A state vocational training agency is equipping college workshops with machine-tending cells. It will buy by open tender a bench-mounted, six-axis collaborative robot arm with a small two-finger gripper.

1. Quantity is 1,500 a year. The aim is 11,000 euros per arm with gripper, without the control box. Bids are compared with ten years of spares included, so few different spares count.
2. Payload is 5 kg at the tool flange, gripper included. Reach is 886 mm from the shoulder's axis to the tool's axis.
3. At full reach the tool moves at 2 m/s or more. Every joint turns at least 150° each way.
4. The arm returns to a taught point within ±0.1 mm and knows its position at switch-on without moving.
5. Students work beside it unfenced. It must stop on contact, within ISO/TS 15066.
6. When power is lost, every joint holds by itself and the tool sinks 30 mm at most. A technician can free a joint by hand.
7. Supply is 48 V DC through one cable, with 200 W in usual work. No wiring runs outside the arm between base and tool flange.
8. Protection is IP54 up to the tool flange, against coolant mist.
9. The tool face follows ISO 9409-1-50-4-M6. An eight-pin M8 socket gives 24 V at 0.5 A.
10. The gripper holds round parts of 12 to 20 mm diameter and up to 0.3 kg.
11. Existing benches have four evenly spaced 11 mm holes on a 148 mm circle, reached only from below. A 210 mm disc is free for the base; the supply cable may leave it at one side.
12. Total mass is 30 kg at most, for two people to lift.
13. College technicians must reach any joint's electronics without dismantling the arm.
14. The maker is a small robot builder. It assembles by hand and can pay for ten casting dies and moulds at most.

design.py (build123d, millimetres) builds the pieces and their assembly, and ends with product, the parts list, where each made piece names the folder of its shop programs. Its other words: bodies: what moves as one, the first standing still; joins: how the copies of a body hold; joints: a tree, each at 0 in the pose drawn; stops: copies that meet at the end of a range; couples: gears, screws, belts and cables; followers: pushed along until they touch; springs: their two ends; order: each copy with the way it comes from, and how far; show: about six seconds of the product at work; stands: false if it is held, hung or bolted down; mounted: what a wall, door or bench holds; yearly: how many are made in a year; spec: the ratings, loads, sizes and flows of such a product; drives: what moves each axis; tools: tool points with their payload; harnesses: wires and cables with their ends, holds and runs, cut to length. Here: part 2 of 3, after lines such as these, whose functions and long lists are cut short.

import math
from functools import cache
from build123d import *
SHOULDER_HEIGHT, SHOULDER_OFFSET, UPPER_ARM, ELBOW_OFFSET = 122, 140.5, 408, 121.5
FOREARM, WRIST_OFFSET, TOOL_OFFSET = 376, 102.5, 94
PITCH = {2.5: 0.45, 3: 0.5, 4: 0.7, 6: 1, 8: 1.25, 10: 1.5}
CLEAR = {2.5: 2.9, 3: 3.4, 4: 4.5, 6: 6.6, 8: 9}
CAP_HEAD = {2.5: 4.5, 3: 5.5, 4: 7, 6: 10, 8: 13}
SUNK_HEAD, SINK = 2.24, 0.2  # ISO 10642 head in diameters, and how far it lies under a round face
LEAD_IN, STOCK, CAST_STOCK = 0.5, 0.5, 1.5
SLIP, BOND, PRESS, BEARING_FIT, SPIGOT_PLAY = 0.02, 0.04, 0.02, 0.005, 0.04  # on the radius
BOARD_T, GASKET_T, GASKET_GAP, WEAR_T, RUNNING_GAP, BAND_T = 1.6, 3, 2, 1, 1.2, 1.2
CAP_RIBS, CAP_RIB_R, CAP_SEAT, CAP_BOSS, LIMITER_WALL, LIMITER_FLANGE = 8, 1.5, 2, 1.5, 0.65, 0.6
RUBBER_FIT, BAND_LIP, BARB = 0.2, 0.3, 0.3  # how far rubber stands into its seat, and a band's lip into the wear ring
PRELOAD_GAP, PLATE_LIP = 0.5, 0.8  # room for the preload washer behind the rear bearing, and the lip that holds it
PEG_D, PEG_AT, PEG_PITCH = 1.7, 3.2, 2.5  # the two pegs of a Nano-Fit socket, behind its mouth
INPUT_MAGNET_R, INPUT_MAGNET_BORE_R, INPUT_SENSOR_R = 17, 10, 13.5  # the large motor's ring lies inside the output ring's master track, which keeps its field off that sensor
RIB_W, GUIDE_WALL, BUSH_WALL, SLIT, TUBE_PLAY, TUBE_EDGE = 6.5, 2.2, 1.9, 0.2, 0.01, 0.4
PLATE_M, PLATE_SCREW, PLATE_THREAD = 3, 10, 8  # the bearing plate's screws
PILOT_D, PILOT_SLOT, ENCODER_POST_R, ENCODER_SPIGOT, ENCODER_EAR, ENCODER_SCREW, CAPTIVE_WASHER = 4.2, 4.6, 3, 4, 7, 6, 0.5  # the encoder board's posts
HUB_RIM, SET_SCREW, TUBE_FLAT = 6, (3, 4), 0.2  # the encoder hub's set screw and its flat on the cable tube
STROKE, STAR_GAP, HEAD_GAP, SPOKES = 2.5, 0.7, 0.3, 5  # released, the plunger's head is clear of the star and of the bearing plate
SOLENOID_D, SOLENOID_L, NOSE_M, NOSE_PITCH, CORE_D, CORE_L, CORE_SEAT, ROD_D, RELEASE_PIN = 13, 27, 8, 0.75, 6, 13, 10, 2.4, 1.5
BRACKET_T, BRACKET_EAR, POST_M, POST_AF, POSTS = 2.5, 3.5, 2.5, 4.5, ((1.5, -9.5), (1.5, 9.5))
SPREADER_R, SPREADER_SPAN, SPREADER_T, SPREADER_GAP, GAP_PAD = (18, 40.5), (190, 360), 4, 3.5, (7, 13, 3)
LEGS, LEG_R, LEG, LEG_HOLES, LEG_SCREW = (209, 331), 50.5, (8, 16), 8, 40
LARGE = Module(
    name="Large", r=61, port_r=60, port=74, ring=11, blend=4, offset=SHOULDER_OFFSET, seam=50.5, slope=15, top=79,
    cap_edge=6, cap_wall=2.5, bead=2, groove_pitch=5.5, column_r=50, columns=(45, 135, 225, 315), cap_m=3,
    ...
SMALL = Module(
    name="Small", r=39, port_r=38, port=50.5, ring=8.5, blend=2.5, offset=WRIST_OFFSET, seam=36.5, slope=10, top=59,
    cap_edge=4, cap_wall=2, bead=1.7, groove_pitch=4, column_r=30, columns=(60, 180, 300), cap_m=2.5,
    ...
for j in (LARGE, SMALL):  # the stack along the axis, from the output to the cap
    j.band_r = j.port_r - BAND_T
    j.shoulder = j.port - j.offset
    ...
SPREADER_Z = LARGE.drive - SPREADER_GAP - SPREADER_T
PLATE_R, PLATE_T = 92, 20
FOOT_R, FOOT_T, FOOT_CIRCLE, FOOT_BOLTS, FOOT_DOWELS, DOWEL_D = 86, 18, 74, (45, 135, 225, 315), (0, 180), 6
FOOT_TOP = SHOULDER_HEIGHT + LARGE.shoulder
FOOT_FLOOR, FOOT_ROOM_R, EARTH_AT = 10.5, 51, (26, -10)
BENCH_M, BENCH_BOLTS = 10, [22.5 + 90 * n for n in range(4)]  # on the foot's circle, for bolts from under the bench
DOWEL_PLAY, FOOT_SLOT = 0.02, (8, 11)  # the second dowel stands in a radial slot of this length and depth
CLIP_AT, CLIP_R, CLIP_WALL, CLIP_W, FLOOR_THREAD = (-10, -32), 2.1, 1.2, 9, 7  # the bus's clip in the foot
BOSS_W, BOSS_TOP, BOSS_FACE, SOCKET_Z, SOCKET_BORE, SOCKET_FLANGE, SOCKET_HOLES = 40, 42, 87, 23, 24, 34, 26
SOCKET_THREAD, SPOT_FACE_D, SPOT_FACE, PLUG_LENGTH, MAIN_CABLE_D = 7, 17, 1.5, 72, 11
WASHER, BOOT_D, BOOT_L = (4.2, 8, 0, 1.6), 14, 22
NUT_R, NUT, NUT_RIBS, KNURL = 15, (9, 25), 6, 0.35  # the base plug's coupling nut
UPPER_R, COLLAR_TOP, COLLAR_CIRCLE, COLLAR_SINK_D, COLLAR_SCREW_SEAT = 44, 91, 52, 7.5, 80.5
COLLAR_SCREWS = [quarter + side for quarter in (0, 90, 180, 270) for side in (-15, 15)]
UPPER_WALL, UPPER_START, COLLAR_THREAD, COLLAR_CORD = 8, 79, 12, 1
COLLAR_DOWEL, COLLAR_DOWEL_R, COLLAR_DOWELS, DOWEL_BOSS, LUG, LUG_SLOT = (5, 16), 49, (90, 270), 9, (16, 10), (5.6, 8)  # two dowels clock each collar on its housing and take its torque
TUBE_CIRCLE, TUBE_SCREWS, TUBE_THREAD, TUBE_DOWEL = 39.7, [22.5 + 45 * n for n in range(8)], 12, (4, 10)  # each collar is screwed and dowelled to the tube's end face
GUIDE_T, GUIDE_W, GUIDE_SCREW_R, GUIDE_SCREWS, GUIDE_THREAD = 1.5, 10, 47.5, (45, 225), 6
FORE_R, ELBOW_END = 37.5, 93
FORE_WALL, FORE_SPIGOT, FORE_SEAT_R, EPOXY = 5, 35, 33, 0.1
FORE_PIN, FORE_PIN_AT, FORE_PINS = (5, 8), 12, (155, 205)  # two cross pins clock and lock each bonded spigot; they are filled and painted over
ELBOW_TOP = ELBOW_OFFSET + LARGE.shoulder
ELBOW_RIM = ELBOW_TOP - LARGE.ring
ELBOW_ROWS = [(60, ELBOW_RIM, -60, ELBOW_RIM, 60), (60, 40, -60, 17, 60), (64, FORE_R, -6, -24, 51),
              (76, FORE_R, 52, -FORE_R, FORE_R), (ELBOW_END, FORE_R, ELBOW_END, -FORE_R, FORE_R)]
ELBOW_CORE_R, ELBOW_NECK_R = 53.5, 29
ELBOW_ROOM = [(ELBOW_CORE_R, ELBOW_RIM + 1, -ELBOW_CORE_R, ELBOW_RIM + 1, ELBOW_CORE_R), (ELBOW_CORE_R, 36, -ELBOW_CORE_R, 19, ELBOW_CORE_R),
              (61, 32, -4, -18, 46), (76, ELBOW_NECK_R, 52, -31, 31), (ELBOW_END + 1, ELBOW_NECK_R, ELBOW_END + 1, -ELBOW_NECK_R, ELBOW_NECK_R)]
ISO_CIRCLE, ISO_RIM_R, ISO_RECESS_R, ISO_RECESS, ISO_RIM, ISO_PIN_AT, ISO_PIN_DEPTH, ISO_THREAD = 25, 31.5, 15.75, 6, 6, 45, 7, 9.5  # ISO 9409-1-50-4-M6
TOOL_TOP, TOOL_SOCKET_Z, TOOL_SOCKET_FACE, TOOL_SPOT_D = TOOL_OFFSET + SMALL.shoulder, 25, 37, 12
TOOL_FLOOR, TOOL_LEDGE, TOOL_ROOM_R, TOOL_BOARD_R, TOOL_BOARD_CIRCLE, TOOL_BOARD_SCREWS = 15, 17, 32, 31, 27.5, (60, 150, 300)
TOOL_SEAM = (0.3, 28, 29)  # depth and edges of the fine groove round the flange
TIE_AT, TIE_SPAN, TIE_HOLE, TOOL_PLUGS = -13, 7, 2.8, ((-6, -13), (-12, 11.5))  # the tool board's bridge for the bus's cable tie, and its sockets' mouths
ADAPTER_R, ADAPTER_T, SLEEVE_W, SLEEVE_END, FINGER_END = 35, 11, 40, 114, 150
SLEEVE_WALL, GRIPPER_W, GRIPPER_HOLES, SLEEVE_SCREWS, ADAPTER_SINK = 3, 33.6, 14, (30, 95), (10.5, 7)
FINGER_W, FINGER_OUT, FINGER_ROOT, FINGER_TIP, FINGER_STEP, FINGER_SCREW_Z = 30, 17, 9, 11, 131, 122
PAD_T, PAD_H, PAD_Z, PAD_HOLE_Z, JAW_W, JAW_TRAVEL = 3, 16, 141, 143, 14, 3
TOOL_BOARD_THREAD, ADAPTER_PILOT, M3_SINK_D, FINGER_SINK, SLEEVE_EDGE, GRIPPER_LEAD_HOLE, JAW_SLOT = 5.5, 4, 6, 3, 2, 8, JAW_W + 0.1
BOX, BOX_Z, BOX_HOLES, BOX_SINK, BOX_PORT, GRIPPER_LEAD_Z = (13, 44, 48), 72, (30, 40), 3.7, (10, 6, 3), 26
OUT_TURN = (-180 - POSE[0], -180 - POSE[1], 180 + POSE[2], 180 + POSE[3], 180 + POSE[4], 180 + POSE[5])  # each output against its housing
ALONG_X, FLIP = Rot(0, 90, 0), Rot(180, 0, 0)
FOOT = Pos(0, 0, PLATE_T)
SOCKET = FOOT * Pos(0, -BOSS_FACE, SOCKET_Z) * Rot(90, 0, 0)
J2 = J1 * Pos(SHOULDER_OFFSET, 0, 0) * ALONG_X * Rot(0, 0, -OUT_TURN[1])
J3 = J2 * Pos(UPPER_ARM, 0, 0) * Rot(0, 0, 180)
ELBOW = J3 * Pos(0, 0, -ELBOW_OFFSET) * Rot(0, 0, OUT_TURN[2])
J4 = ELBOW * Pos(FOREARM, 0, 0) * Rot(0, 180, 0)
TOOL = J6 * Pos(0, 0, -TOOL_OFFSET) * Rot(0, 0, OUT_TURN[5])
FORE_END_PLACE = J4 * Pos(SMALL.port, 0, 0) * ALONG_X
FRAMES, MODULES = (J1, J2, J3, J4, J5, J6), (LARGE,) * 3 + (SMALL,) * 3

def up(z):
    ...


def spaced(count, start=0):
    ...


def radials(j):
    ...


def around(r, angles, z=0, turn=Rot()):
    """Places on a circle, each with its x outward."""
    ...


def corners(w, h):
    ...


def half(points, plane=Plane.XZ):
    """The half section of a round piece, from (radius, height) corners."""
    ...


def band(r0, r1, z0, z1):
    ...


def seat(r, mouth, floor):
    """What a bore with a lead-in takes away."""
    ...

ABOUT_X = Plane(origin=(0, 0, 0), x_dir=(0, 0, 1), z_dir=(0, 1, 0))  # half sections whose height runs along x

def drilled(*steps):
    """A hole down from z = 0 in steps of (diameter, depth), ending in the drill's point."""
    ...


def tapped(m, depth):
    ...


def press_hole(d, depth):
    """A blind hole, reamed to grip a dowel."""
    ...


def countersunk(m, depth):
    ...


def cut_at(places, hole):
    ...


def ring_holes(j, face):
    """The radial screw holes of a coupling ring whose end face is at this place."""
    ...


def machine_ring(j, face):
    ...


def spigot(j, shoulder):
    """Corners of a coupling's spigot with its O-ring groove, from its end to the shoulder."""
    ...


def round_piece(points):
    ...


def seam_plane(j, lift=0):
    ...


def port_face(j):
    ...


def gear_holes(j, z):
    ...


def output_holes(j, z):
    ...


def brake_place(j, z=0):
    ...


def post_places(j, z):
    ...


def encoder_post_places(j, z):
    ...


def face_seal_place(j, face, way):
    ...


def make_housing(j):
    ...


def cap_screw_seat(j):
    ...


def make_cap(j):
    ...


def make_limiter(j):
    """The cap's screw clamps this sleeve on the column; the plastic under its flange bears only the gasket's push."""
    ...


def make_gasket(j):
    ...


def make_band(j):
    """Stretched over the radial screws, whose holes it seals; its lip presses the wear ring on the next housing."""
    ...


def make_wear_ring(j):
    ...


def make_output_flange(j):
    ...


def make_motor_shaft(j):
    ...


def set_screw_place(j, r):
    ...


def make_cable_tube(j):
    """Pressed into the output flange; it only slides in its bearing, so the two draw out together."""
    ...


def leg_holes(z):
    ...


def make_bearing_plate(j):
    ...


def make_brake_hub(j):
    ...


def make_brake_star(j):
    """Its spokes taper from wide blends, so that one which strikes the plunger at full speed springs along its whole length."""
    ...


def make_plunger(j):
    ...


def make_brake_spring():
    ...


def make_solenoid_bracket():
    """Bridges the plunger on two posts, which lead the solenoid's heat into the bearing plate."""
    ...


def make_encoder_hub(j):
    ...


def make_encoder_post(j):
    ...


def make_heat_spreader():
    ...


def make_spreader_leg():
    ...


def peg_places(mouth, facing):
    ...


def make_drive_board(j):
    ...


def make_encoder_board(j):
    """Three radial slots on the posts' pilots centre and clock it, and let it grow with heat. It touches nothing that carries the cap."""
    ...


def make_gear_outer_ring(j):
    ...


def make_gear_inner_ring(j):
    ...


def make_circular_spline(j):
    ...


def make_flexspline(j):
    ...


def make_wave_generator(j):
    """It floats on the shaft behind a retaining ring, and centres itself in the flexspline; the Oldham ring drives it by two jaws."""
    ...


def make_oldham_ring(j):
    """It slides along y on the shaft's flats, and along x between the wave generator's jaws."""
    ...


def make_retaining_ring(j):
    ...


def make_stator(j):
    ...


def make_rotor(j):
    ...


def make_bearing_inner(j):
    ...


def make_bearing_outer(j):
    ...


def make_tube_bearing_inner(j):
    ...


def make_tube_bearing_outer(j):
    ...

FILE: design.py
def shaft_seal(shaft_r, seat_r, width):
    """Its open side, at z = 0, faces the grease."""
    outer, lip = seat_r + RUBBER_FIT / 2, shaft_r - RUBBER_FIT
    return round_piece([(seat_r - 1, 0), (outer, 0), (outer, width, 0.4), (shaft_r + 0.8, width), (lip, 1.2), (lip, 0.8),
                        (shaft_r + 1, 0.8), (shaft_r + 1.5, width - 1), (seat_r - 1, width - 1)])


def make_lip_seal(j):
    return shaft_seal(j.shaft_r, j.seal_r, j.seal_w)


def make_nose_seal(j):
    return shaft_seal(j.nose_r, j.nose_seal_r, j.nose_seal_w)


def wave_spring(r0, r1, z0, z1, thickness):
    """An open ring of flat wire with four waves between two faces."""
    middle, rise = (z0 + z1) / 2, (z1 - z0 - thickness) / 2
    with BuildPart() as spring:
        for angle in spaced(32):
            with BuildSketch(Plane.XZ.rotated((0, 0, angle))):
                with Locations(((r0 + r1) / 2, middle + rise * math.sin(math.radians(4 * angle)))):
                    Rectangle(r1 - r0, thickness)
        loft(ruled=True)
    return spring.part


def make_wave_washer(j):
    return wave_spring(j.star_seat_r + 0.3, j.star_seat_r + 3.5, j.clip + j.clip_t, j.star + 0.15, 0.5)


def make_preload_washer(j):
    face = j.rear_bearing + j.bearing_w
    return wave_spring(j.bearing_r - 2, j.bearing_r - 0.2, face - 0.1, face + PRELOAD_GAP, 0.25)


def make_snap_ring(j):
    with BuildPart() as ring:
        revolve(half(band(j.star_seat_r - j.clip_groove, j.star_seat_r + 2.5, j.clip, j.clip + j.clip_t)), Axis.Z, revolution_arc=340)
    return ring.part


def make_magnet_ring(j):
    return round_piece(band(j.magnet_seat_r + SLIP, j.magnet_r, 0, j.magnet_t))


def make_input_magnet_ring():
    return round_piece(band(INPUT_MAGNET_BORE_R, INPUT_MAGNET_R, 0, LARGE.magnet_t))


def make_solenoid():
    """Its shoulder is at z = 0 and its threaded nose below; the core's chamber gives the stroke."""
    rod, core, top = ROD_D / 2 + 0.05, CORE_D / 2 + 0.05, CORE_SEAT + CORE_L + STROKE
    return round_piece([(rod, -BRACKET_T), (NOSE_M / 2, -BRACKET_T, 0.3), (NOSE_M / 2, 0), (SOLENOID_D / 2, 0), (SOLENOID_D / 2, SOLENOID_L, LEAD_IN), (rod, SOLENOID_L),
                        (rod, top), (core, top), (core, CORE_SEAT), (rod, CORE_SEAT)])


def make_armature(j):
    """The rod only bears on the plunger's head. With the cap off, a finger on the rear pin frees the brake."""
    tip, rod, core = j.head_top - j.bracket - BRACKET_T, ROD_D / 2, CORE_D / 2
    return round_piece([(0, tip), (rod, tip, 0.3), (rod, CORE_SEAT), (core, CORE_SEAT), (core, CORE_SEAT + CORE_L), (rod, CORE_SEAT + CORE_L),
                        (rod, SOLENOID_L + RELEASE_PIN, 0.3), (0, SOLENOID_L + RELEASE_PIN)])


def split_bush(points):
    with BuildPart() as bush:
        revolve(half(points), Axis.Z)
        Box(20, SLIT, 20, align=(Align.MIN, Align.CENTER, Align.CENTER), mode=Mode.SUBTRACT)
    return bush.part


def grommet_profile(j, bore_r):
    r, top = j.tube_r + 1, BOARD_T + 1.2
    return [(bore_r, -1.2, 0.6), (r + 1.2, -1.2, 0.6), (r + 1.2, 0), (r, 0), (r, BOARD_T), (r + 1.2, BOARD_T), (r + 1.2, top, 0.6), (bore_r, top, 0.6)]


def make_grommet(j):
    """Closed round the bus once its plugs are through the board, it keeps the twist from their contacts; its bell mouth lines the cable tube's end."""
    r, end = j.tube_r - 1.4, j.tube_end - 2 - j.drive
    return split_bush([(j.bush_r, -1.2), (r - 1, end), (r, end), (r, -1.2), *grommet_profile(j, j.bush_r)[1:]])


def make_guide_bush():
    return round_piece(grommet_profile(LARGE, LARGE.tube_r - 0.5))


def make_wire_bush(j):
    r, high = j.bush_r + BUSH_WALL + RUBBER_FIT / 2, j.plate_t
    return split_bush([(j.bush_r, -1, 0.5), (r - 0.5, -1), (r + BARB, 0), (r, 0), (r, high), (r + 0.4, high), (r + 0.4, high + 1), (j.bush_r, high + 1, 0.5)])


def make_gap_pad():
    with BuildPart() as pad:  # a pair of transistors, 1 high, presses it in by 0.5
        Box(*GAP_PAD, align=(Align.CENTER, Align.CENTER, Align.MIN))
    return pad.part


def make_o_ring(seat_r, cord):
    with BuildPart() as ring:  # as stretched on its seat
        Torus(seat_r + cord / 2, cord / 2)
    return ring.part


def standoff(m, across, length, stud, top_m, depth):
    with BuildPart() as post:
        with BuildSketch():
            RegularPolygon(across / 2, 6, major_radius=False, rotation=30)
        extrude(amount=length)
        Cylinder(m / 2, stud, align=(Align.CENTER, Align.CENTER, Align.MAX))
        cut_at([up(length)], drilled((top_m, depth)))
    return post.part


def standoff_socket(j, level):
    """Thread and depth in a standoff's top. The cap's screw is a size under the studs, so it comes loose first."""
    return (j.cap_m, j.cap_screw - 1) if level else (j.column_m, j.stud)


def make_standoff(j, level):
    return standoff(j.column_m, j.standoff_af, j.standoffs[level], j.stud, *standoff_socket(j, level))


def make_bracket_post(j):
    return standoff(POST_M, POST_AF, j.post, j.plate_t, POST_M, 6)


# ---------------------------------------------------------------- screws and pins
def socket_screw(m, length, head, top, key, depth):
    with BuildPart() as screw:
        revolve(half([(0, -length), (m / 2, -length, 0.1 * m), *head, (0, top)]), Axis.Z)
        with BuildSketch(Plane.XY.offset(top)):
            RegularPolygon(key / 2, 6, major_radius=False)
        extrude(amount=-depth, mode=Mode.SUBTRACT)
    return screw.part


def make_cap_screw(m, length):
    return socket_screw(m, length, [(m / 2, 0), (CAP_HEAD[m] / 2, 0), (CAP_HEAD[m] / 2, m, 0.1 * m)], m, 0.78 * m, 0.55 * m)


def make_sunk_screw(m, length):
    return socket_screw(m, length, [(m / 2, (1 - SUNK_HEAD) * m / 2), (SUNK_HEAD * m / 2, 0)], 0, 0.64 * m, 0.44 * m)


def make_set_screw(m, length):
    return socket_screw(m, length, [(m / 2, 0)], 0, m / 2, m / 2)


def make_encoder_screw():
    head_r, top = CAP_HEAD[POST_M] / 2, CAPTIVE_WASHER + POST_M
    return socket_screw(POST_M, ENCODER_SCREW - CAPTIVE_WASHER, [(POST_M / 2, 0), (ENCODER_POST_R, 0), (ENCODER_POST_R, CAPTIVE_WASHER), (head_r, CAPTIVE_WASHER), (head_r, top, 0.25)], top, 2, 1.4)


def make_dowel(d, length):
    return round_piece([(0, 0), (d / 2, 0, d / 10), (d / 2, length, d / 10), (0, length)])


def make_foot_washer():
    return round_piece(band(*WASHER))


# ---------------------------------------------------------------- base
MOUNTING_PROFILE = [(0, 0), (PLATE_R, 0, LEAD_IN), (PLATE_R, PLATE_T, 1), (0, PLATE_T)]


def make_mounting_plate():
    with BuildPart() as plate:
        revolve(half(MOUNTING_PROFILE), Axis.Z)
        with Locations(*around(FOOT_CIRCLE, FOOT_BOLTS)):
            Hole(8 / 2)
        with Locations(*around(FOOT_CIRCLE, FOOT_DOWELS)):
            Hole(DOWEL_D / 2 - 0.01)
        with Locations(*around(FOOT_CIRCLE, BENCH_BOLTS)):
            Hole(BENCH_M / 2)
    return plate.part


FOOT_SOCKET = FOOT.inverse() * SOCKET
FLOOR_HOLES = [Pos(*at, FOOT_FLOOR) for at in (EARTH_AT, CLIP_AT)]


@cache
def foot_casting():
    top, neck_r = FOOT_TOP + CAST_STOCK, LARGE.port_r
    with BuildPart() as casting:
        revolve(half([(0, -CAST_STOCK), (FOOT_R, -CAST_STOCK), (FOOT_R - 0.7, FOOT_T), (neck_r + 1.3, FOOT_T), (neck_r, top), (0, top)]), Axis.Z)
        fillet([e for e in casting.edges().filter_by(GeomType.CIRCLE) if abs(e.arc_center.Z - FOOT_T) < 0.1], 2)
        with BuildPart() as boss:
            with BuildSketch(Plane.XY.offset(-CAST_STOCK)):
                with Locations((0, -BOSS_FACE - CAST_STOCK - 1)):
                    Rectangle(BOSS_W + 2, 42, align=(Align.CENTER, Align.MIN))
            extrude(amount=BOSS_TOP + CAST_STOCK, taper=2)
            fillet(boss.edges().group_by(Axis.Z)[-1].filter_by(Axis.Y), 4)
        with BuildPart(mode=Mode.SUBTRACT) as room:
            revolve(half([(0, FOOT_FLOOR), (FOOT_ROOM_R, FOOT_FLOOR), (LARGE.spigot_r - CAST_STOCK, top), (0, top)]), Axis.Z)
            fillet(room.edges().filter_by(GeomType.CIRCLE).sort_by(Axis.Z)[0], 1.5)
    return casting.part


def make_foot():
    with BuildPart() as foot:
        add(foot_casting())
        split(bisect_by=Plane.XY, keep=Keep.TOP)
        split(bisect_by=Plane(FOOT_SOCKET), keep=Keep.BOTTOM)
        machine_ring(LARGE, up(FOOT_TOP))
        with Locations(*around(FOOT_CIRCLE, FOOT_BOLTS, FOOT_T)):
            CounterBoreHole(CLEAR[8] / 2, SPOT_FACE_D / 2, SPOT_FACE)
        with Locations(*around(FOOT_CIRCLE, FOOT_DOWELS)):
            Hole((DOWEL_D + DOWEL_PLAY) / 2)
        with BuildSketch():
            with Locations(*around(FOOT_CIRCLE, FOOT_DOWELS[1:])):
                SlotOverall(FOOT_SLOT[0], DOWEL_D + DOWEL_PLAY)
        extrude(amount=FOOT_SLOT[1], mode=Mode.SUBTRACT)
        cut_at([FOOT_SOCKET], drilled((SOCKET_BORE, BOSS_FACE - FOOT_ROOM_R + 4)))
        cut_at([FOOT_SOCKET * at for at in corners(SOCKET_HOLES, SOCKET_HOLES)], tapped(3, SOCKET_THREAD))
        cut_at(FLOOR_HOLES, tapped(4, FLOOR_THREAD))  # blind
    return foot.part


def make_cable_clip():
    """A P-clip, with its screw's hole on the z axis."""
    loop = (-CLIP_AT[0], CLIP_R + CLIP_WALL)
    with BuildPart() as clip:
        with BuildSketch(Plane.XZ):
            with Locations((-CLIP_W / 2, 0)):
                Rectangle(loop[0] + CLIP_W / 2, 2 * CLIP_WALL, align=(Align.MIN, Align.MIN))
            with Locations(loop):
                Circle(CLIP_R + CLIP_WALL)
                Circle(CLIP_R, mode=Mode.SUBTRACT)
        extrude(amount=CLIP_W / 2, both=True)
        Hole(CLEAR[4] / 2)
    return clip.part


def make_base_socket():
    with BuildPart() as socket:
        with BuildSketch():
            RectangleRounded(SOCKET_FLANGE, SOCKET_FLANGE, 3)
            with Locations(*corners(SOCKET_HOLES, SOCKET_HOLES)):
                Circle(CLEAR[3] / 2, mode=Mode.SUBTRACT)
        extrude(amount=2.5)
        revolve(half([(0, -12), (11.8, -12, LEAD_IN), (11.8, 0), (13, 0), (13, 16, LEAD_IN), (0, 16)]), Axis.Z)
    return socket.part


def knurl(r, z0, z1, count):
    """What a straight knurl takes out of a round face."""
    with BuildPart() as grooves:
        with BuildSketch(Plane.XY.offset(z0)):
            with PolarLocations(r, count):
                RegularPolygon(KNURL, 4)
        extrude(amount=z1 - z0)
    return grooves.part


def make_base_plug():
    with BuildPart() as plug:
        revolve(half([(0, 16), (13, 16), (13, 6), (NUT_R + 0.5, 6, LEAD_IN), (NUT_R + 0.5, NUT[0]), (NUT_R, NUT[0]), (NUT_R, NUT[1]), (12.5, NUT[1]), (12.5, NUT[1] + 0.8),
                      (13.5, NUT[1] + 0.8), (13.5, 32), (10, 55), (10, 58), (11.5, 58), (11.5, PLUG_LENGTH - 3, 1), (8.5, PLUG_LENGTH - 3), (8.5, PLUG_LENGTH), (0, PLUG_LENGTH)]), Axis.Z)
        add(knurl(NUT_R, *NUT, 8 * NUT_RIBS), mode=Mode.SUBTRACT)
        with Locations(*around(NUT_R - 0.4, spaced(NUT_RIBS), NUT[0])):  # ribs of the coupling nut
            Box(1.6, 2.4, NUT[1] - NUT[0], align=(Align.CENTER, Align.CENTER, Align.MIN))
        with BuildSketch(Plane.XY.offset(PLUG_LENGTH - 13)):  # ears of the cable clamp
            RectangleRounded(9, 28, 2)
        extrude(amount=9)
        with Locations(*[Pos(0, side * 10.5, PLUG_LENGTH - 8.5) * ALONG_X for side in (-1, 1)]):
            Cylinder(2.7, 14)
    return plug.part


def make_plug_boot():
    return round_piece([(0, PLUG_LENGTH), (BOOT_D / 2, PLUG_LENGTH), (BOOT_D / 2 - 0.5, PLUG_LENGTH + BOOT_L, LEAD_IN), (0, PLUG_LENGTH + BOOT_L)])


# ---------------------------------------------------------------- upper arm and forearm
COLLAR_START = LARGE.port - LARGE.ring + 0.8 * COLLAR_CORD  # the skirt squeezes an O-ring outside the port's radial holes
COLLAR_CROWN = [(LARGE.r, COLLAR_START), (LARGE.r, 66), (UPPER_R + 4, COLLAR_TOP)]  # a short skirt, then a tangent arc
COLLAR_INSIDE = [(UPPER_R - 0.2, COLLAR_TOP), (UPPER_R - 0.5, COLLAR_TOP - 0.3), (UPPER_R - 0.5, UPPER_START), (UPPER_R - UPPER_WALL, UPPER_START),
                 (UPPER_R - UPPER_WALL, LARGE.port), (LARGE.band_r + 0.04, LARGE.port), (LARGE.band_r + 0.04, COLLAR_START + 0.3), (LARGE.band_r + 0.34, COLLAR_START)]


def make_collar():
    with BuildPart() as collar:
        with BuildSketch(Plane.XZ):
            with BuildLine():
                TangentArc(*COLLAR_CROWN[1:], tangent=(0, 1))
                Polyline(COLLAR_CROWN[-1], *COLLAR_INSIDE, *COLLAR_CROWN[:2])
            make_face()
        revolve(axis=Axis.Z)
        with BuildSketch(Plane.XY.offset(COLLAR_START)):  # two lugs reach down to the housing's dowels
            with Locations(*around(COLLAR_DOWEL_R, COLLAR_DOWELS)):
                SlotOverall(*LUG, rotation=90)
        extrude(amount=LARGE.port - COLLAR_START)
        with BuildSketch(Plane.XY.offset(COLLAR_START)):
            with Locations(*around(COLLAR_DOWEL_R, COLLAR_DOWELS)):
                SlotOverall(LUG_SLOT[0], COLLAR_DOWEL[0] + DOWEL_PLAY)
        extrude(amount=LUG_SLOT[1], mode=Mode.SUBTRACT)
        with Locations(*around(COLLAR_CIRCLE, COLLAR_SCREWS, COLLAR_TOP)):
            CounterBoreHole(CLEAR[4] / 2, COLLAR_SINK_D / 2, COLLAR_TOP - COLLAR_SCREW_SEAT)
        cut_at(around(GUIDE_SCREW_R, GUIDE_SCREWS, LARGE.port, FLIP), tapped(3, GUIDE_THREAD))
        for angles, d in ((TUBE_SCREWS, CLEAR[4]), ([0], TUBE_DOWEL[0] + 0.02)):
            cut_at(around(TUBE_CIRCLE, angles, UPPER_START), drilled((d, UPPER_START - LARGE.port)))
    return collar.part


UPPER_PROFILE = [(UPPER_R - UPPER_WALL, UPPER_START), (UPPER_R - 0.5 - BOND, UPPER_START, LEAD_IN), (UPPER_R - 0.5 - BOND, COLLAR_TOP + 0.2), (UPPER_R, COLLAR_TOP + 0.2)]
UPPER_PROFILE += [(r, UPPER_ARM - z, *rest) for r, z, *rest in reversed(UPPER_PROFILE)]
FORE_END = FOREARM - SMALL.port - 1
FORE_PROFILE = [(FORE_SEAT_R, ELBOW_END, LEAD_IN), (FORE_R, ELBOW_END, 0.6), (FORE_R, FORE_END, 0.6), (FORE_SEAT_R, FORE_END, LEAD_IN), (FORE_SEAT_R, FORE_END - FORE_SPIGOT - 1),
                (FORE_R - FORE_WALL, FORE_END - FORE_SPIGOT - 1), (FORE_R - FORE_WALL, ELBOW_END + FORE_SPIGOT + 1), (FORE_SEAT_R, ELBOW_END + FORE_SPIGOT + 1)]
FORE_END_PROFILE = [(SMALL.dish_r, SMALL.spigot_end - SMALL.shoulder, LEAD_IN), *spigot(SMALL, 0), (FORE_R, 0), (FORE_R, 1), (FORE_SEAT_R - EPOXY, 1),
                    (FORE_SEAT_R - EPOXY, 1 + FORE_SPIGOT, LEAD_IN), (SMALL.dish_r, 1 + FORE_SPIGOT, LEAD_IN)]


def tube_end_holes(angles):
    return around(TUBE_CIRCLE, angles, UPPER_START, FLIP) + around(TUBE_CIRCLE, angles, UPPER_ARM - UPPER_START)


def make_upper_arm_tube():
    d, depth = TUBE_DOWEL[0], TUBE_DOWEL[1] - UPPER_START + LARGE.port
    with BuildPart() as tube:
        revolve(half(UPPER_PROFILE), Axis.Z)
        cut_at(tube_end_holes(TUBE_SCREWS), tapped(4, TUBE_THREAD))
        cut_at(tube_end_holes([0]), press_hole(d, depth))
    return tube.part


FORE_PIN_HOLES = [around(FORE_R, FORE_PINS, z, ALONG_X) for z in (ELBOW_END + FORE_PIN_AT, FORE_END - FORE_PIN_AT)]
ELBOW_PIN_HOLES, END_PIN_HOLES = [ALONG_X * at for at in FORE_PIN_HOLES[0]], [FORE_END_PLACE.inverse() * ELBOW * ALONG_X * at for at in FORE_PIN_HOLES[1]]


def make_forearm_tube():
    with BuildPart() as tube:
        revolve(half(FORE_PROFILE), Axis.Z)
        cut_at(sum(FORE_PIN_HOLES, []), drilled((FORE_PIN[0] - 0.02, FORE_WALL + 1)))
    return tube.part


def make_forearm_end():
    with BuildPart() as end:
        revolve(half(FORE_END_PROFILE), Axis.Z)
        cut_at(around(SMALL.spigot_r, radials(SMALL), -SMALL.ring / 2, ALONG_X), drilled((SMALL.m, SMALL.spigot_r - SMALL.dish_r + 1)))
        cut_at(END_PIN_HOLES, drilled((FORE_PIN[0] + 0.02, FORE_R - SMALL.dish_r + 1)))
    return end.part


def make_wire_guide():
    with BuildPart() as guide:
        with BuildSketch():
            SlotCenterToCenter(2 * GUIDE_SCREW_R, GUIDE_W)
            Circle(LARGE.tube_r + 6)
            Circle(LARGE.tube_r + 1, mode=Mode.SUBTRACT)
            with Locations(*around(GUIDE_SCREW_R, (0, 180))):
                Circle(CLEAR[3] / 2, mode=Mode.SUBTRACT)
        extrude(amount=GUIDE_T)
    return guide.part


def elbow_body(rows):
    """A smooth solid whose elliptic sections fan from the joint's face round to the forearm, guided by the rows."""
    skins = [Face.make_bezier_surface([[(x0, 0, z0), (x0, 2 * side * width, z0), (x1, 2 * side * width, z1), (x1, 0, z1)] for x0, z0, x1, z1, width in rows],
                                      [[1, 1 / 3, 1 / 3, 1]] * len(rows)) for side in (1, -1)]
    edges = [edge for skin in skins for edge in skin.edges() if abs((edge @ 0.5).Y) > 1]
    ends = [Face(Wire([edge for edge in edges if ((edge @ 0.5).X > 1) == far])) for far in (False, True)]
    return Solid(Shell(skins + ends)).fix()


@cache
def elbow_core():
    with BuildPart() as core:
        add(elbow_body(ELBOW_ROOM))
        revolve(half(band(0, ELBOW_CORE_R, ELBOW_RIM + 1, ELBOW_TOP + CAST_STOCK)), Axis.Z)
        revolve(half(band(0, ELBOW_NECK_R, ELBOW_END + 1, ELBOW_END + FORE_SPIGOT + CAST_STOCK), ABOUT_X), Axis.X)
    return core.part


@cache
def elbow_pattern():
    with BuildPart() as pattern:
        add(elbow_body(ELBOW_ROWS))
        revolve(half(band(0, LARGE.port_r, ELBOW_RIM, ELBOW_TOP + CAST_STOCK)), Axis.Z)
        revolve(half([(0, ELBOW_END), (FORE_R, ELBOW_END), (FORE_SEAT_R + CAST_STOCK, ELBOW_END + 4), (FORE_SEAT_R + CAST_STOCK, ELBOW_END + FORE_SPIGOT + CAST_STOCK),
                      (0, ELBOW_END + FORE_SPIGOT + CAST_STOCK)], ABOUT_X), Axis.X)
    return pattern.part


def make_elbow():
    end, r = ELBOW_END + FORE_SPIGOT, FORE_SEAT_R - EPOXY
    with BuildPart() as elbow:
        add(elbow_body(ELBOW_ROWS))
        revolve(half(band(0, LARGE.band_r, ELBOW_RIM, ELBOW_TOP)), Axis.Z)
        revolve(half([(0, ELBOW_END), (r, ELBOW_END), (r, end, LEAD_IN), (0, end)], ABOUT_X), Axis.X)
        add(elbow_core(), mode=Mode.SUBTRACT)
        revolve(half(seat(LARGE.spigot_r, ELBOW_TOP, ELBOW_RIM)), Axis.Z, mode=Mode.SUBTRACT)
        cut_at(ring_holes(LARGE, up(ELBOW_TOP)), countersunk(LARGE.m, 5))
        cut_at(ELBOW_PIN_HOLES, drilled((FORE_PIN[0] + 0.02, FORE_R - ELBOW_NECK_R + 1)))
    return elbow.part


# ---------------------------------------------------------------- tool flange and gripper
TOOL_PROFILE = [(0, ISO_RECESS), (ISO_RECESS_R, ISO_RECESS), (ISO_RECESS_R, 0, LEAD_IN), (ISO_RIM_R, 0, LEAD_IN), (ISO_RIM_R, ISO_RIM), (SMALL.port_r, ISO_RIM, 1.5),
                (SMALL.port_r, TOOL_SEAM[1]), (SMALL.port_r - TOOL_SEAM[0], TOOL_SEAM[1]), (SMALL.port_r - TOOL_SEAM[0], TOOL_SEAM[2]), (SMALL.port_r, TOOL_SEAM[2]),
                (SMALL.port_r, TOOL_TOP - SMALL.ring), (SMALL.band_r, TOOL_TOP - SMALL.ring), (SMALL.band_r, TOOL_TOP), (SMALL.spigot_r, TOOL_TOP, LEAD_IN),
                (SMALL.spigot_r, TOOL_TOP - SMALL.ring), (TOOL_ROOM_R, TOOL_TOP - SMALL.ring), (TOOL_ROOM_R, TOOL_LEDGE), (TOOL_BOARD_CIRCLE - 3, TOOL_LEDGE),
                (TOOL_BOARD_CIRCLE - 3, TOOL_FLOOR), (0, TOOL_FLOOR)]
TOOL_SOCKET = Pos(TOOL_SOCKET_FACE, 0, TOOL_SOCKET_Z) * ALONG_X
ADAPTER_PROFILE = [(0, -ADAPTER_T), (ADAPTER_R, -ADAPTER_T, 1), (ADAPTER_R, 0, 1), (ISO_RECESS_R - SLIP, 0), (ISO_RECESS_R - SLIP, ADAPTER_PILOT, LEAD_IN), (0, ADAPTER_PILOT)]
BOX_PLACE = Pos(SLEEVE_W / 2, 0, -BOX_Z) * ALONG_X * Rot(0, 0, 90)
GRIPPER_LEAD = Pos(SLEEVE_W / 2, 0, -GRIPPER_LEAD_Z) * ALONG_X
SLEEVE_HOLES = [Pos(-SLEEVE_W / 2, 0, -z) * Rot(0, -90, 0) for z in SLEEVE_SCREWS]
FINGER_SCREW, PAD_HOLE = (Pos(0, FINGER_OUT, -z) * Rot(-90, 0, 0) for z in (FINGER_SCREW_Z, PAD_HOLE_Z))


def make_tool_flange():
    with BuildPart() as flange:
        revolve(half(TOOL_PROFILE), Axis.Z)
        cut_at(ring_holes(SMALL, up(TOOL_TOP)), countersunk(SMALL.m, 4))
        cut_at(around(ISO_CIRCLE, spaced(4), 0, FLIP), tapped(6, ISO_THREAD))
        cut_at(around(ISO_CIRCLE, [ISO_PIN_AT], 0, FLIP), drilled((DOWEL_D + 0.01, ISO_PIN_DEPTH), (DOWEL_D - 0.2, ISO_PIN_DEPTH + 1)))
        cut_at(around(TOOL_BOARD_CIRCLE, TOOL_BOARD_SCREWS, TOOL_LEDGE), tapped(3, TOOL_BOARD_THREAD))
        cut_at([TOOL_SOCKET * up(2)], drilled((TOOL_SPOT_D, 2), (8, 9)))
    return flange.part


def make_tool_board():
    with BuildPart() as board:
        with BuildSketch():
            Circle(TOOL_BOARD_R)
            with Locations(*around(TOOL_BOARD_CIRCLE, TOOL_BOARD_SCREWS)):
                Circle(1.6, mode=Mode.SUBTRACT)
            with Locations((TIE_AT, -TIE_SPAN / 2), (TIE_AT, TIE_SPAN / 2)):
                Circle(TIE_HOLE / 2, mode=Mode.SUBTRACT)
            with Locations(*peg_places(TOOL_PLUGS[0], 180)):
                Circle(PEG_D / 2, mode=Mode.SUBTRACT)
        extrude(amount=BOARD_T)
    return board.part


def make_tool_socket():
    return round_piece([(0, -7), (4, -7, LEAD_IN), (4, 0), (5.5, 0), (5.5, 2), (4, 2), (4, 8), (0, 8)])  # IEC 61076-2-104, M8

def make_tool_plug_nut():
    with BuildPart() as nut:
        revolve(half([(0, 8), (4, 8), (4, 2.5), (4.7, 2.5, 0.3), (4.7, 6), (5.2, 6), (5.2, 11), (0, 11)]), Axis.Z)
        add(knurl(5.2, 6, 11, 24), mode=Mode.SUBTRACT)
    return nut.part


def make_tool_plug():
    with BuildPart() as plug:
        revolve(half([(0, 11), (4.8, 11), (4.8, 26), (4, 28), (3.4, 38), (0, 38)]), Axis.Z)
        for z in (30, 32.5, 35):  # grooves of the bend relief
            revolve(half(band(3.1, 5, z, z + 1)), Axis.Z, mode=Mode.SUBTRACT)
    return plug.part


def make_gripper_adapter():
    with BuildPart() as adapter:
        revolve(half(ADAPTER_PROFILE), Axis.Z)
        cut_at(around(ISO_CIRCLE, spaced(4), -ADAPTER_T, FLIP), drilled(ADAPTER_SINK, (CLEAR[6], ADAPTER_T + 1)))
        cut_at(around(ISO_CIRCLE, [ISO_PIN_AT]), drilled((DOWEL_D - 0.02, ISO_PIN_DEPTH - 0.5), (DOWEL_D - 0.2, ISO_PIN_DEPTH + 0.5)))
        cut_at([up(ADAPTER_PILOT) * at for at in corners(GRIPPER_HOLES, GRIPPER_HOLES)], drilled((M3_SINK_D, ADAPTER_PILOT), (CLEAR[3], ADAPTER_T + 5)))
    return adapter.part


def make_gripper_sleeve():
    with BuildPart() as sleeve:
        with BuildSketch(Plane.XY.offset(-SLEEVE_END)):
            RectangleRounded(SLEEVE_W, SLEEVE_W, SLEEVE_EDGE)
            Rectangle(SLEEVE_W - 2 * SLEEVE_WALL, SLEEVE_W - 2 * SLEEVE_WALL, mode=Mode.SUBTRACT)
        extrude(amount=SLEEVE_END - ADAPTER_T)
        cut_at(SLEEVE_HOLES, countersunk(3, SLEEVE_WALL + 1))
        cut_at([BOX_PLACE * at for at in corners(*BOX_HOLES)], drilled((2.5, SLEEVE_WALL + 1)))
        cut_at([GRIPPER_LEAD], drilled((GRIPPER_LEAD_HOLE, SLEEVE_WALL + 1)))
    return sleeve.part


def make_sleeve_bush():
    r = GRIPPER_LEAD_HOLE / 2 + RUBBER_FIT / 2
    return round_piece([(3.3, -SLEEVE_WALL), (r - 0.3, -SLEEVE_WALL), (r + RUBBER_FIT, -SLEEVE_WALL / 2), (r, -SLEEVE_WALL / 2), (r, 0), (r + 1, 0), (r + 1, 0.8, 0.3), (3.3, 0.8, 0.5)])


def make_gripper_body():
    with BuildPart() as body:
        with BuildSketch(Plane.XY.offset(-SLEEVE_END)):
            RectangleRounded(GRIPPER_W, GRIPPER_W, 2)
        extrude(amount=SLEEVE_END - ADAPTER_T)
        for width, z0, z1 in ((JAW_SLOT, 0, 3), (JAW_SLOT + 6, 2.95, 8.05)):  # T-slot of the jaws
            with Locations(up(z0 - SLEEVE_END)):
                Box(width, 2 * (FINGER_ROOT + JAW_TRAVEL), z1 - z0, align=(Align.CENTER, Align.CENTER, Align.MIN), mode=Mode.SUBTRACT)
        cut_at([up(-ADAPTER_T) * at for at in corners(GRIPPER_HOLES, GRIPPER_HOLES)], drilled((3, 7)))
        cut_at(SLEEVE_HOLES, drilled((3, 10)))
    return body.part


def make_gripper_controller():
    with BuildPart() as box:
        with BuildSketch():
            RectangleRounded(*BOX[1:], 3)
        extrude(amount=BOX[0])
        chamfer(box.edges().group_by(Axis.Z)[-1], 0.8)
        cut_at([up(BOX[0]) * at for at in corners(*BOX_HOLES)], drilled((5, BOX_SINK), (CLEAR[2.5], BOX[0])))
        with Locations((0, BOX[2] / 2, BOX[0])):  # recess of the set-up port
            Box(*BOX_PORT, align=(Align.CENTER, Align.MAX, Align.MAX), mode=Mode.SUBTRACT)
    return box.part


def make_gripper_jaw():
    with BuildPart() as jaw:
        for width, z0, z1 in ((JAW_W, 1 - FINGER_STEP, 3 - SLEEVE_END), (JAW_W + 6, 3 - SLEEVE_END, 8 - SLEEVE_END)):
            with Locations((0, JAW_TRAVEL, z0)):
                Box(width, FINGER_ROOT - JAW_TRAVEL, z1 - z0, align=(Align.CENTER, Align.MIN, Align.MIN))
        cut_at([FINGER_SCREW], drilled((3, FINGER_OUT)))
    return jaw.part


def make_finger():
    top, cheek = -SLEEVE_END - 1, FINGER_ROOT - 4
    with BuildPart() as finger:
        with BuildSketch(Plane.YZ):
            Polygon((cheek, top), (cheek, -FINGER_STEP), (FINGER_TIP, -FINGER_STEP), (FINGER_TIP, -FINGER_END), (FINGER_OUT, -FINGER_END), (FINGER_OUT, top), align=None)
        extrude(amount=FINGER_W / 2, both=True)
        with Locations((0, FINGER_ROOT, -FINGER_SCREW_Z)):  # slot that keys it on the jaw
            Box(JAW_SLOT, 10, 30, align=(Align.CENTER, Align.MAX, Align.CENTER), mode=Mode.SUBTRACT)
        cut_at([FINGER_SCREW], drilled((M3_SINK_D, FINGER_SINK), (CLEAR[3], 10)))
        cut_at([PAD_HOLE], drilled((3, 10)))
    return finger.part


def make_finger_pad():
    with BuildPart() as pad:
        with BuildSketch():
            RectangleRounded(FINGER_W - 2, PAD_H, 2)
            with Locations((0, PAD_Z - PAD_HOLE_Z)):
                Circle(CLEAR[4] / 2, mode=Mode.SUBTRACT)
        extrude(amount=PAD_T)
    return pad.part


# ---------------------------------------------------------------- where a module's pieces lie
HERE = [Pos()]
ON_OUTPUT = ("gear inner ring", "circular spline", "output flange", "output screw", "radial screw", "cable tube", "O-ring", "wear ring", "nose seal",
             "tube bearing inner", "encoder hub", "set screw", "spline O-ring")
COOLING = ("spreader leg", "heat spreader", "gap pad", "spreader screw")  # in the large modules only


def module_places(j):
    """The places of each kind of piece in one module; kinds that aren't listed are drawn in place."""
    levels, on_spreader = (j.sleeve_top, j.drive + BOARD_T), SPREADER_Z + SPREADER_T
    bearings, on_bracket = [up(j.front_bearing), up(j.rear_bearing)], j.bracket + BRACKET_T
    return {"gasket": [seam_plane(j).location], "cap screw": around(j.column_r, j.columns, cap_screw_seat(j) + LIMITER_FLANGE),
            "limiter": around(j.column_r, j.columns, j.column_top), "plate screw": around(j.column_r, j.plate_screws, j.plate_top),
            "encoder post": encoder_post_places(j, j.plate_top), "encoder screw": encoder_post_places(j, j.encoder + BOARD_T),
            "brim O-ring": [face_seal_place(j, j.seat, 1)], "spline O-ring": [face_seal_place(j, j.out_face, -1)],
            "spreader leg": around(LEG_R, LEGS, j.plate_top), "heat spreader": [up(SPREADER_Z)], "spreader screw": leg_holes(on_spreader),
            "gap pad": [Pos(*at, on_spreader) for at in j.bridges],
            "gear screw": gear_holes(j, j.race_front), "output screw": output_holes(j, j.dish),
            "radial screw": around(j.band_r - SINK, radials(j), j.radial_z, ALONG_X),
            "O-ring": [up(j.groove_top - j.groove_w / 2)], "wear ring": [up(j.front - WEAR_T)], "lip seal": [up(j.seat)],
            "stator": [up(j.stator) * Rot(0, 0, j.lead_at)], "rotor": [up(j.stator)], "bearing inner": bearings, "bearing outer": bearings,
            "nose seal": [up(j.nose_seal) * FLIP], "tube bearing inner": [up(j.steady)], "tube bearing outer": [up(j.steady)],
            "brake star": [up(j.star) * Rot(0, 0, j.brake_at)], "plunger": [brake_place(j)], "bracket post": post_places(j, j.plate_top),
            "armature": [brake_place(j, on_bracket)], "solenoid": [brake_place(j, on_bracket)], "solenoid screw": post_places(j, on_bracket),
            "magnet ring": [up(j.motor_magnet)] * (j is SMALL) + [up(j.out_magnet)], "input magnet ring": [up(j.motor_magnet)],
            "set screw": set_screw_place(j, j.tube_r - TUBE_FLAT + SET_SCREW[1]),
            "encoder board": [up(j.encoder)], "drive board": [up(j.drive)], "grommet": [up(j.drive)], "wire bush": [Pos(j.bush_x, 0, j.sleeve_top)],
            **{f"{kind} standoff": around(j.column_r, j.columns, z) for kind, z in zip(("board", "cap"), levels)}}


def fitted(j, kind, piece):
    """The copies of one piece in the three modules of a size."""
    return [frame * Rot(0, 0, turn * (kind in ON_OUTPUT)) * at * piece
            for frame, turn, size in zip(FRAMES, OUT_TURN, MODULES) if size is j for at in module_places(j).get(kind, HERE)]


def band_place(k):
    return FRAMES[k] * up(MODULES[k].shoulder - MODULES[k].ring)


def spring_place(k):
    j = MODULES[k]
    return FRAMES[k] * brake_place(j, j.spring)


COLLARS = [J2 * ALONG_X, J3 * ALONG_X]
GUIDES = [collar * up(LARGE.port - GUIDE_T) * Rot(0, 0, GUIDE_SCREWS[0]) for collar in COLLARS]
HANDS = [TOOL, TOOL * Rot(0, 0, 180)]

if __name__ == "__main__":
    L, S = LARGE, SMALL
    assembly = Compound(children=[
        Pos() * make_mounting_plate(),  # Mounting plate-1
        FOOT * make_foot(),  # Foot-1
        *[at * make_dowel(DOWEL_D, 24) for at in around(FOOT_CIRCLE, FOOT_DOWELS, PLATE_T - 14)],  # Foot dowel
        *[FOOT * at * make_cap_screw(8, 35) for at in around(FOOT_CIRCLE, FOOT_BOLTS, FOOT_T - SPOT_FACE + WASHER[3])],  # Foot bolt
        *[FOOT * at * make_foot_washer() for at in around(FOOT_CIRCLE, FOOT_BOLTS, FOOT_T - SPOT_FACE)],  # Foot washer
        FOOT * FLOOR_HOLES[0] * up(0.8) * make_cap_screw(4, 6),  # Earth screw-1
        FOOT * FLOOR_HOLES[1] * make_cable_clip(),  # Cable clip-1
        FOOT * FLOOR_HOLES[1] * up(2 * CLIP_WALL) * make_cap_screw(4, 8),  # Clip screw-1
        SOCKET * make_base_socket(),  # Base socket-1
        *[SOCKET * up(2.5) * at * make_cap_screw(3, 8) for at in corners(SOCKET_HOLES, SOCKET_HOLES)],  # Socket screw
        SOCKET * make_base_plug(),  # Base plug-1
        SOCKET * make_plug_boot(),  # Plug boot-1
        *fitted(L, "housing", make_housing(L)),  # Large housing
        *fitted(L, "cap", make_cap(L)),  # Large cap
        *fitted(L, "gasket", make_gasket(L)),  # Large gasket
        *fitted(L, "gear outer ring", make_gear_outer_ring(L)),  # Large gear outer ring
        *fitted(L, "gear inner ring", make_gear_inner_ring(L)),  # Large gear inner ring
        *fitted(L, "circular spline", make_circular_spline(L)),  # Large circular spline
        *fitted(L, "flexspline", make_flexspline(L)),  # Large flexspline
        *fitted(L, "wave generator", make_wave_generator(L)),  # Large wave generator
        *fitted(L, "Oldham ring", make_oldham_ring(L)),  # Large Oldham ring
        *fitted(L, "retaining ring", make_retaining_ring(L)),  # Large retaining ring
        *fitted(L, "brim O-ring", make_o_ring(L.brim_seal_r - L.cord, L.cord)),  # Large brim O-ring
        *fitted(L, "spline O-ring", make_o_ring(L.spline_seal_r - L.cord, L.cord)),  # Large spline O-ring
        *fitted(L, "output flange", make_output_flange(L)),  # Large output flange
        *fitted(L, "cable tube", make_cable_tube(L)),  # Large cable tube
        *fitted(L, "O-ring", make_o_ring(L.groove_r, L.cord)),  # Large O-ring
        *fitted(L, "wear ring", make_wear_ring(L)),  # Large wear ring
        *fitted(L, "lip seal", make_lip_seal(L)),  # Large lip seal
        *fitted(L, "stator", make_stator(L)),  # Large stator
        *fitted(L, "rotor", make_rotor(L)),  # Large rotor
        *fitted(L, "motor shaft", make_motor_shaft(L)),  # Large motor shaft
        *fitted(L, "bearing inner", make_bearing_inner(L)),  # Large bearing inner
        *fitted(L, "bearing outer", make_bearing_outer(L)),  # Large bearing outer
        *fitted(L, "bearing plate", make_bearing_plate(L)),  # Large bearing plate
        *fitted(L, "brake hub", make_brake_hub(L)),  # Large brake hub
        *fitted(L, "brake star", make_brake_star(L)),  # Large brake star
        *fitted(L, "wave washer", make_wave_washer(L)),  # Large wave washer
        *fitted(L, "preload washer", make_preload_washer(L)),  # Large preload washer
        *fitted(L, "tube bearing inner", make_tube_bearing_inner(L)),  # Large tube bearing inner
        *fitted(L, "tube bearing outer", make_tube_bearing_outer(L)),  # Large tube bearing outer
        *fitted(L, "nose seal", make_nose_seal(L)),  # Large nose seal
        *fitted(L, "bracket post", make_bracket_post(L)),  # Large bracket post
        *fitted(L, "snap ring", make_snap_ring(L)),  # Large snap ring
        *fitted(L, "plunger", make_plunger(L)),  # Large plunger
        *fitted(L, "solenoid", make_solenoid()),  # Large solenoid
        *fitted(L, "armature", make_armature(L)),  # Large armature
        *fitted(L, "magnet ring", make_magnet_ring(L)),  # Large magnet ring
        *fitted(L, "input magnet ring", make_input_magnet_ring()),  # Large input magnet ring
        *fitted(L, "encoder hub", make_encoder_hub(L)),  # Large encoder hub
        *fitted(L, "encoder board", make_encoder_board(L)),  # Large encoder board
        *fitted(L, "drive board", make_drive_board(L)),  # Large drive board
        *fitted(L, "grommet", make_grommet(L)),  # Large grommet
        *fitted(L, "wire bush", make_wire_bush(L)),  # Large wire bush
        *fitted(L, "plate screw", make_cap_screw(PLATE_M, PLATE_SCREW)),  # Large plate screw
        *fitted(L, "encoder post", make_encoder_post(L)),  # Large encoder post
        *fitted(L, "encoder screw", make_encoder_screw()),  # Large encoder screw
        *fitted(L, "board standoff", make_standoff(L, 0)),  # Large board standoff
        *fitted(L, "cap standoff", make_standoff(L, 1)),  # Large cap standoff
        *fitted(L, "gear screw", make_cap_screw(L.m, L.gear_screw)),  # Large gear screw
        *fitted(L, "output screw", make_cap_screw(L.m, L.out_screw)),  # Large output screw
        *fitted(L, "radial screw", make_sunk_screw(L.m, L.radial_screw)),  # Large radial screw
        *fitted(L, "solenoid screw", make_cap_screw(POST_M, 8)),  # Large solenoid screw
        *fitted(L, "set screw", make_set_screw(*SET_SCREW)),  # Large set screw
        *fitted(L, "cap screw", make_cap_screw(L.cap_m, L.cap_screw)),  # Large cap screw
        *fitted(L, "limiter", make_limiter(L)),  # Large limiter
        *fitted(L, "spreader leg", make_spreader_leg()),  # Large spreader leg
        *fitted(L, "heat spreader", make_heat_spreader()),  # Large heat spreader
        *fitted(L, "gap pad", make_gap_pad()),  # Large gap pad
        *fitted(L, "spreader screw", make_cap_screw(PLATE_M, LEG_SCREW)),  # Large spreader screw
        *fitted(S, "housing", make_housing(S)),  # Small housing
        *fitted(S, "cap", make_cap(S)),  # Small cap
        *fitted(S, "gasket", make_gasket(S)),  # Small gasket
        *fitted(S, "gear outer ring", make_gear_outer_ring(S)),  # Small gear outer ring
        *fitted(S, "gear inner ring", make_gear_inner_ring(S)),  # Small gear inner ring
        *fitted(S, "circular spline", make_circular_spline(S)),  # Small circular spline
        *fitted(S, "flexspline", make_flexspline(S)),  # Small flexspline
        *fitted(S, "wave generator", make_wave_generator(S)),  # Small wave generator
        *fitted(S, "Oldham ring", make_oldham_ring(S)),  # Small Oldham ring
        *fitted(S, "retaining ring", make_retaining_ring(S)),  # Small retaining ring
        *fitted(S, "brim O-ring", make_o_ring(S.brim_seal_r - S.cord, S.cord)),  # Small brim O-ring
        *fitted(S, "spline O-ring", make_o_ring(S.spline_seal_r - S.cord, S.cord)),  # Small spline O-ring
        *fitted(S, "output flange", make_output_flange(S)),  # Small output flange
        *fitted(S, "cable tube", make_cable_tube(S)),  # Small cable tube
        *fitted(S, "O-ring", make_o_ring(S.groove_r, S.cord)),  # Small O-ring
        *fitted(S, "wear ring", make_wear_ring(S)),  # Small wear ring
        *fitted(S, "lip seal", make_lip_seal(S)),  # Small lip seal
        *fitted(S, "stator", make_stator(S)),  # Small stator
        *fitted(S, "rotor", make_rotor(S)),  # Small rotor
        *fitted(S, "motor shaft", make_motor_shaft(S)),  # Small motor shaft
        *fitted(S, "bearing inner", make_bearing_inner(S)),  # Small bearing inner
        *fitted(S, "bearing outer", make_bearing_outer(S)),  # Small bearing outer
        *fitted(S, "bearing plate", make_bearing_plate(S)),  # Small bearing plate
        *fitted(S, "brake hub", make_brake_hub(S)),  # Small brake hub
        *fitted(S, "brake star", make_brake_star(S)),  # Small brake star
        *fitted(S, "wave washer", make_wave_washer(S)),  # Small wave washer
        *fitted(S, "preload washer", make_preload_washer(S)),  # Small preload washer
        *fitted(S, "tube bearing inner", make_tube_bearing_inner(S)),  # Small tube bearing inner
        *fitted(S, "tube bearing outer", make_tube_bearing_outer(S)),  # Small tube bearing outer
        *fitted(S, "nose seal", make_nose_seal(S)),  # Small nose seal
        *fitted(S, "bracket post", make_bracket_post(S)),  # Small bracket post
        *fitted(S, "snap ring", make_snap_ring(S)),  # Small snap ring
        *fitted(S, "plunger", make_plunger(S)),  # Small plunger
        *fitted(S, "solenoid", make_solenoid()),  # Small solenoid
        *fitted(S, "armature", make_armature(S)),  # Small armature
        *fitted(S, "magnet ring", make_magnet_ring(S)),  # Small magnet ring
        *fitted(S, "encoder hub", make_encoder_hub(S)),  # Small encoder hub
        *fitted(S, "encoder board", make_encoder_board(S)),  # Small encoder board
        *fitted(S, "drive board", make_drive_board(S)),  # Small drive board
        *fitted(S, "grommet", make_grommet(S)),  # Small grommet
        *fitted(S, "wire bush", make_wire_bush(S)),  # Small wire bush
        *fitted(S, "plate screw", make_cap_screw(PLATE_M, PLATE_SCREW)),  # Small plate screw
        *fitted(S, "encoder post", make_encoder_post(S)),  # Small encoder post
        *fitted(S, "encoder screw", make_encoder_screw()),  # Small encoder screw
        *fitted(S, "board standoff", make_standoff(S, 0)),  # Small board standoff
        *fitted(S, "cap standoff", make_standoff(S, 1)),  # Small cap standoff
        *fitted(S, "gear screw", make_cap_screw(S.m, S.gear_screw)),  # Small gear screw
        *fitted(S, "output screw", make_cap_screw(S.m, S.out_screw)),  # Small output screw
        *fitted(S, "radial screw", make_sunk_screw(S.m, S.radial_screw)),  # Small radial screw
        *fitted(S, "solenoid screw", make_cap_screw(POST_M, 8)),  # Small solenoid screw
        *fitted(S, "set screw", make_set_screw(*SET_SCREW)),  # Small set screw
        *fitted(S, "cap screw", make_cap_screw(S.cap_m, S.cap_screw)),  # Small cap screw
        *fitted(S, "limiter", make_limiter(S)),  # Small limiter
        *[spring_place(k) * make_brake_spring() for k in range(6)],  # Brake spring
        *[frame * brake_place(j, j.bracket) * make_solenoid_bracket() for frame, j in zip(FRAMES, MODULES)],  # Solenoid bracket
        band_place(0) * make_band(L),  # Foot band-1
        *[band_place(k) * make_band(L) for k in (1, 2)],  # Large band
        *[at * make_band(S) for at in (band_place(3), band_place(4), FORE_END_PLACE * up(-S.ring))],  # Small band
        band_place(5) * make_band(S),  # Tool band-1
        *[at * make_collar() for at in COLLARS],  # Collar
        *[collar * at * make_cap_screw(4, 25) for collar in COLLARS for at in around(COLLAR_CIRCLE, COLLAR_SCREWS, COLLAR_SCREW_SEAT)],  # Collar screw
        *[at * up(COLLAR_START - 0.4 * COLLAR_CORD) * make_o_ring(L.band_r, COLLAR_CORD) for at in COLLARS],  # Collar O-ring
        *[collar * at * make_dowel(*COLLAR_DOWEL) for collar in COLLARS for at in around(COLLAR_DOWEL_R, COLLAR_DOWELS, L.port - L.ring - COLLAR_DOWEL[1] / 2)],  # Collar dowel
        COLLARS[0] * make_upper_arm_tube(),  # Upper arm tube-1
        *[collar * at * make_cap_screw(4, 16) for collar in COLLARS for at in around(TUBE_CIRCLE, TUBE_SCREWS, L.port, FLIP)],  # Tube screw
        *[collar * Pos(TUBE_CIRCLE, 0, L.port) * make_dowel(*TUBE_DOWEL) for collar in COLLARS],  # Tube dowel
        *[at * make_wire_guide() for at in GUIDES],  # Wire guide
        *[at * make_guide_bush() for at in GUIDES],  # Guide bush
        *[guide * at * make_cap_screw(3, 6) for guide in GUIDES for at in around(GUIDE_SCREW_R, (0, 180), 0, FLIP)],  # Guide screw
        ELBOW * make_elbow(),  # Elbow-1
        ELBOW * ALONG_X * make_forearm_tube(),  # Forearm tube-1
        FORE_END_PLACE * make_forearm_end(),  # Forearm end-1
        *[ELBOW * ALONG_X * at * up(-FORE_PIN[1]) * make_dowel(*FORE_PIN) for at in sum(FORE_PIN_HOLES, [])],  # Forearm pin
        FORE_END_PLACE * up(S.groove_top - S.groove_w / 2 - S.shoulder) * make_o_ring(S.groove_r, S.cord),  # Small O-ring-4
        *[J4 * at * up(-SINK) * make_sunk_screw(S.m, S.radial_screw) for at in ring_holes(S, port_face(S))],  # Forearm screw
        TOOL * make_tool_flange(),  # Tool flange-1
        TOOL * up(TOOL_LEDGE) * make_tool_board(),  # Tool board-1
        *[TOOL * at * make_cap_screw(3, 6) for at in around(TOOL_BOARD_CIRCLE, TOOL_BOARD_SCREWS, TOOL_LEDGE + BOARD_T)],  # Tool board screw
        TOOL * TOOL_SOCKET * make_tool_socket(),  # Tool socket-1
        TOOL * TOOL_SOCKET * make_tool_plug_nut(),  # Tool plug nut-1
        TOOL * TOOL_SOCKET * make_tool_plug(),  # Tool plug-1
        TOOL * around(ISO_CIRCLE, [ISO_PIN_AT], -6)[0] * make_dowel(DOWEL_D, 12),  # Tool dowel-1
        TOOL * make_gripper_adapter(),  # Gripper adapter-1
        *[TOOL * at * make_cap_screw(6, 12) for at in around(ISO_CIRCLE, spaced(4), ADAPTER_SINK[1] - ADAPTER_T, FLIP)],  # Adapter screw
        TOOL * make_gripper_body(),  # Gripper body-1
        *[TOOL * at * make_cap_screw(3, 16) for at in corners(GRIPPER_HOLES, GRIPPER_HOLES)],  # Gripper screw
        TOOL * make_gripper_sleeve(),  # Gripper sleeve-1
        TOOL * GRIPPER_LEAD * make_sleeve_bush(),  # Sleeve bush-1
        *[TOOL * at * up(-SINK) * make_sunk_screw(3, 8) for at in SLEEVE_HOLES],  # Sleeve screw
        TOOL * BOX_PLACE * make_gripper_controller(),  # Gripper controller-1
        *[TOOL * BOX_PLACE * at * up(BOX[0] - BOX_SINK) * make_cap_screw(2.5, 12) for at in corners(*BOX_HOLES)],  # Controller screw
        *[hand * make_gripper_jaw() for hand in HANDS],  # Gripper jaw
        *[hand * make_finger() for hand in HANDS],  # Finger
        *[hand * FINGER_SCREW * up(-FINGER_SINK) * make_cap_screw(3, 10) for hand in HANDS],  # Finger screw
        *[hand * Pos(0, FINGER_TIP, -PAD_Z) * Rot(90, 0, 0) * make_finger_pad() for hand in HANDS],  # Finger pad
        *[hand * PAD_HOLE * up(-8) * FLIP * make_sunk_screw(3, 8) for hand in HANDS],  # Pad screw
    ])


# ---------------------------------------------------------------- the product's lists
AXES = ("base", "shoulder", "elbow", "wrist 1", "wrist 2", "wrist 3")
LINKS = ("foot", "shoulder link", "upper arm", "forearm", "wrist link 1", "wrist link 2", "hand")
HOUSING_LINK, OUTPUT_LINK = (1, 2, 2, 3, 4, 5), (0, 1, 3, 4, 5, 6)
WHITE, BLACK, ANODISED = "#f1f0ee paint", "#1d1d1f paint", "#1d1d1f anodised"


def spot(frame, x=0, y=0, z=0):
    return [round(v, 3) for v in (frame * Pos(x, y, z)).position]


def way(frame, x=0, y=0, z=0):
    return [round(v, 6) for v in (frame * Pos(x, y, z)).position - frame.position]


def copies(name, count, first=1):
    return [f"{name}-{first + n}" for n in range(count)]


def every(k, *kinds):
    """The copies of these kinds in module k."""
    j, names = MODULES[k], []
    for kind in kinds:
        count = len(module_places(j).get(kind, HERE))
        names += copies(f"{j.name} {kind}", count, k % 3 * count + 1)
    return names


def one(k, kind, which=0):
    return every(k, kind)[which]


def magnet_rings(k):
    """The motor's ring and the output's in module k; a small module has two of a kind."""
    return every(k, "input magnet ring", "magnet ring") if MODULES[k] is LARGE else every(k, "magnet ring")


def made(name, material, finish, folder=None, **more):
    return {name: {"folder": (folder or name).lower().replace(" ", "_"), "material": material, "finish": finish, **more}}


def bought(name, what, finish="blackened steel", **more):
    return {name: {"bought": what, "finish": finish, **more}}


def thread(m, place, depth, male=False, pitch=None):
    return {"male": male, "d": m, "pitch": pitch or PITCH[m], "from": spot(place), "to": spot(place, z=-depth)}
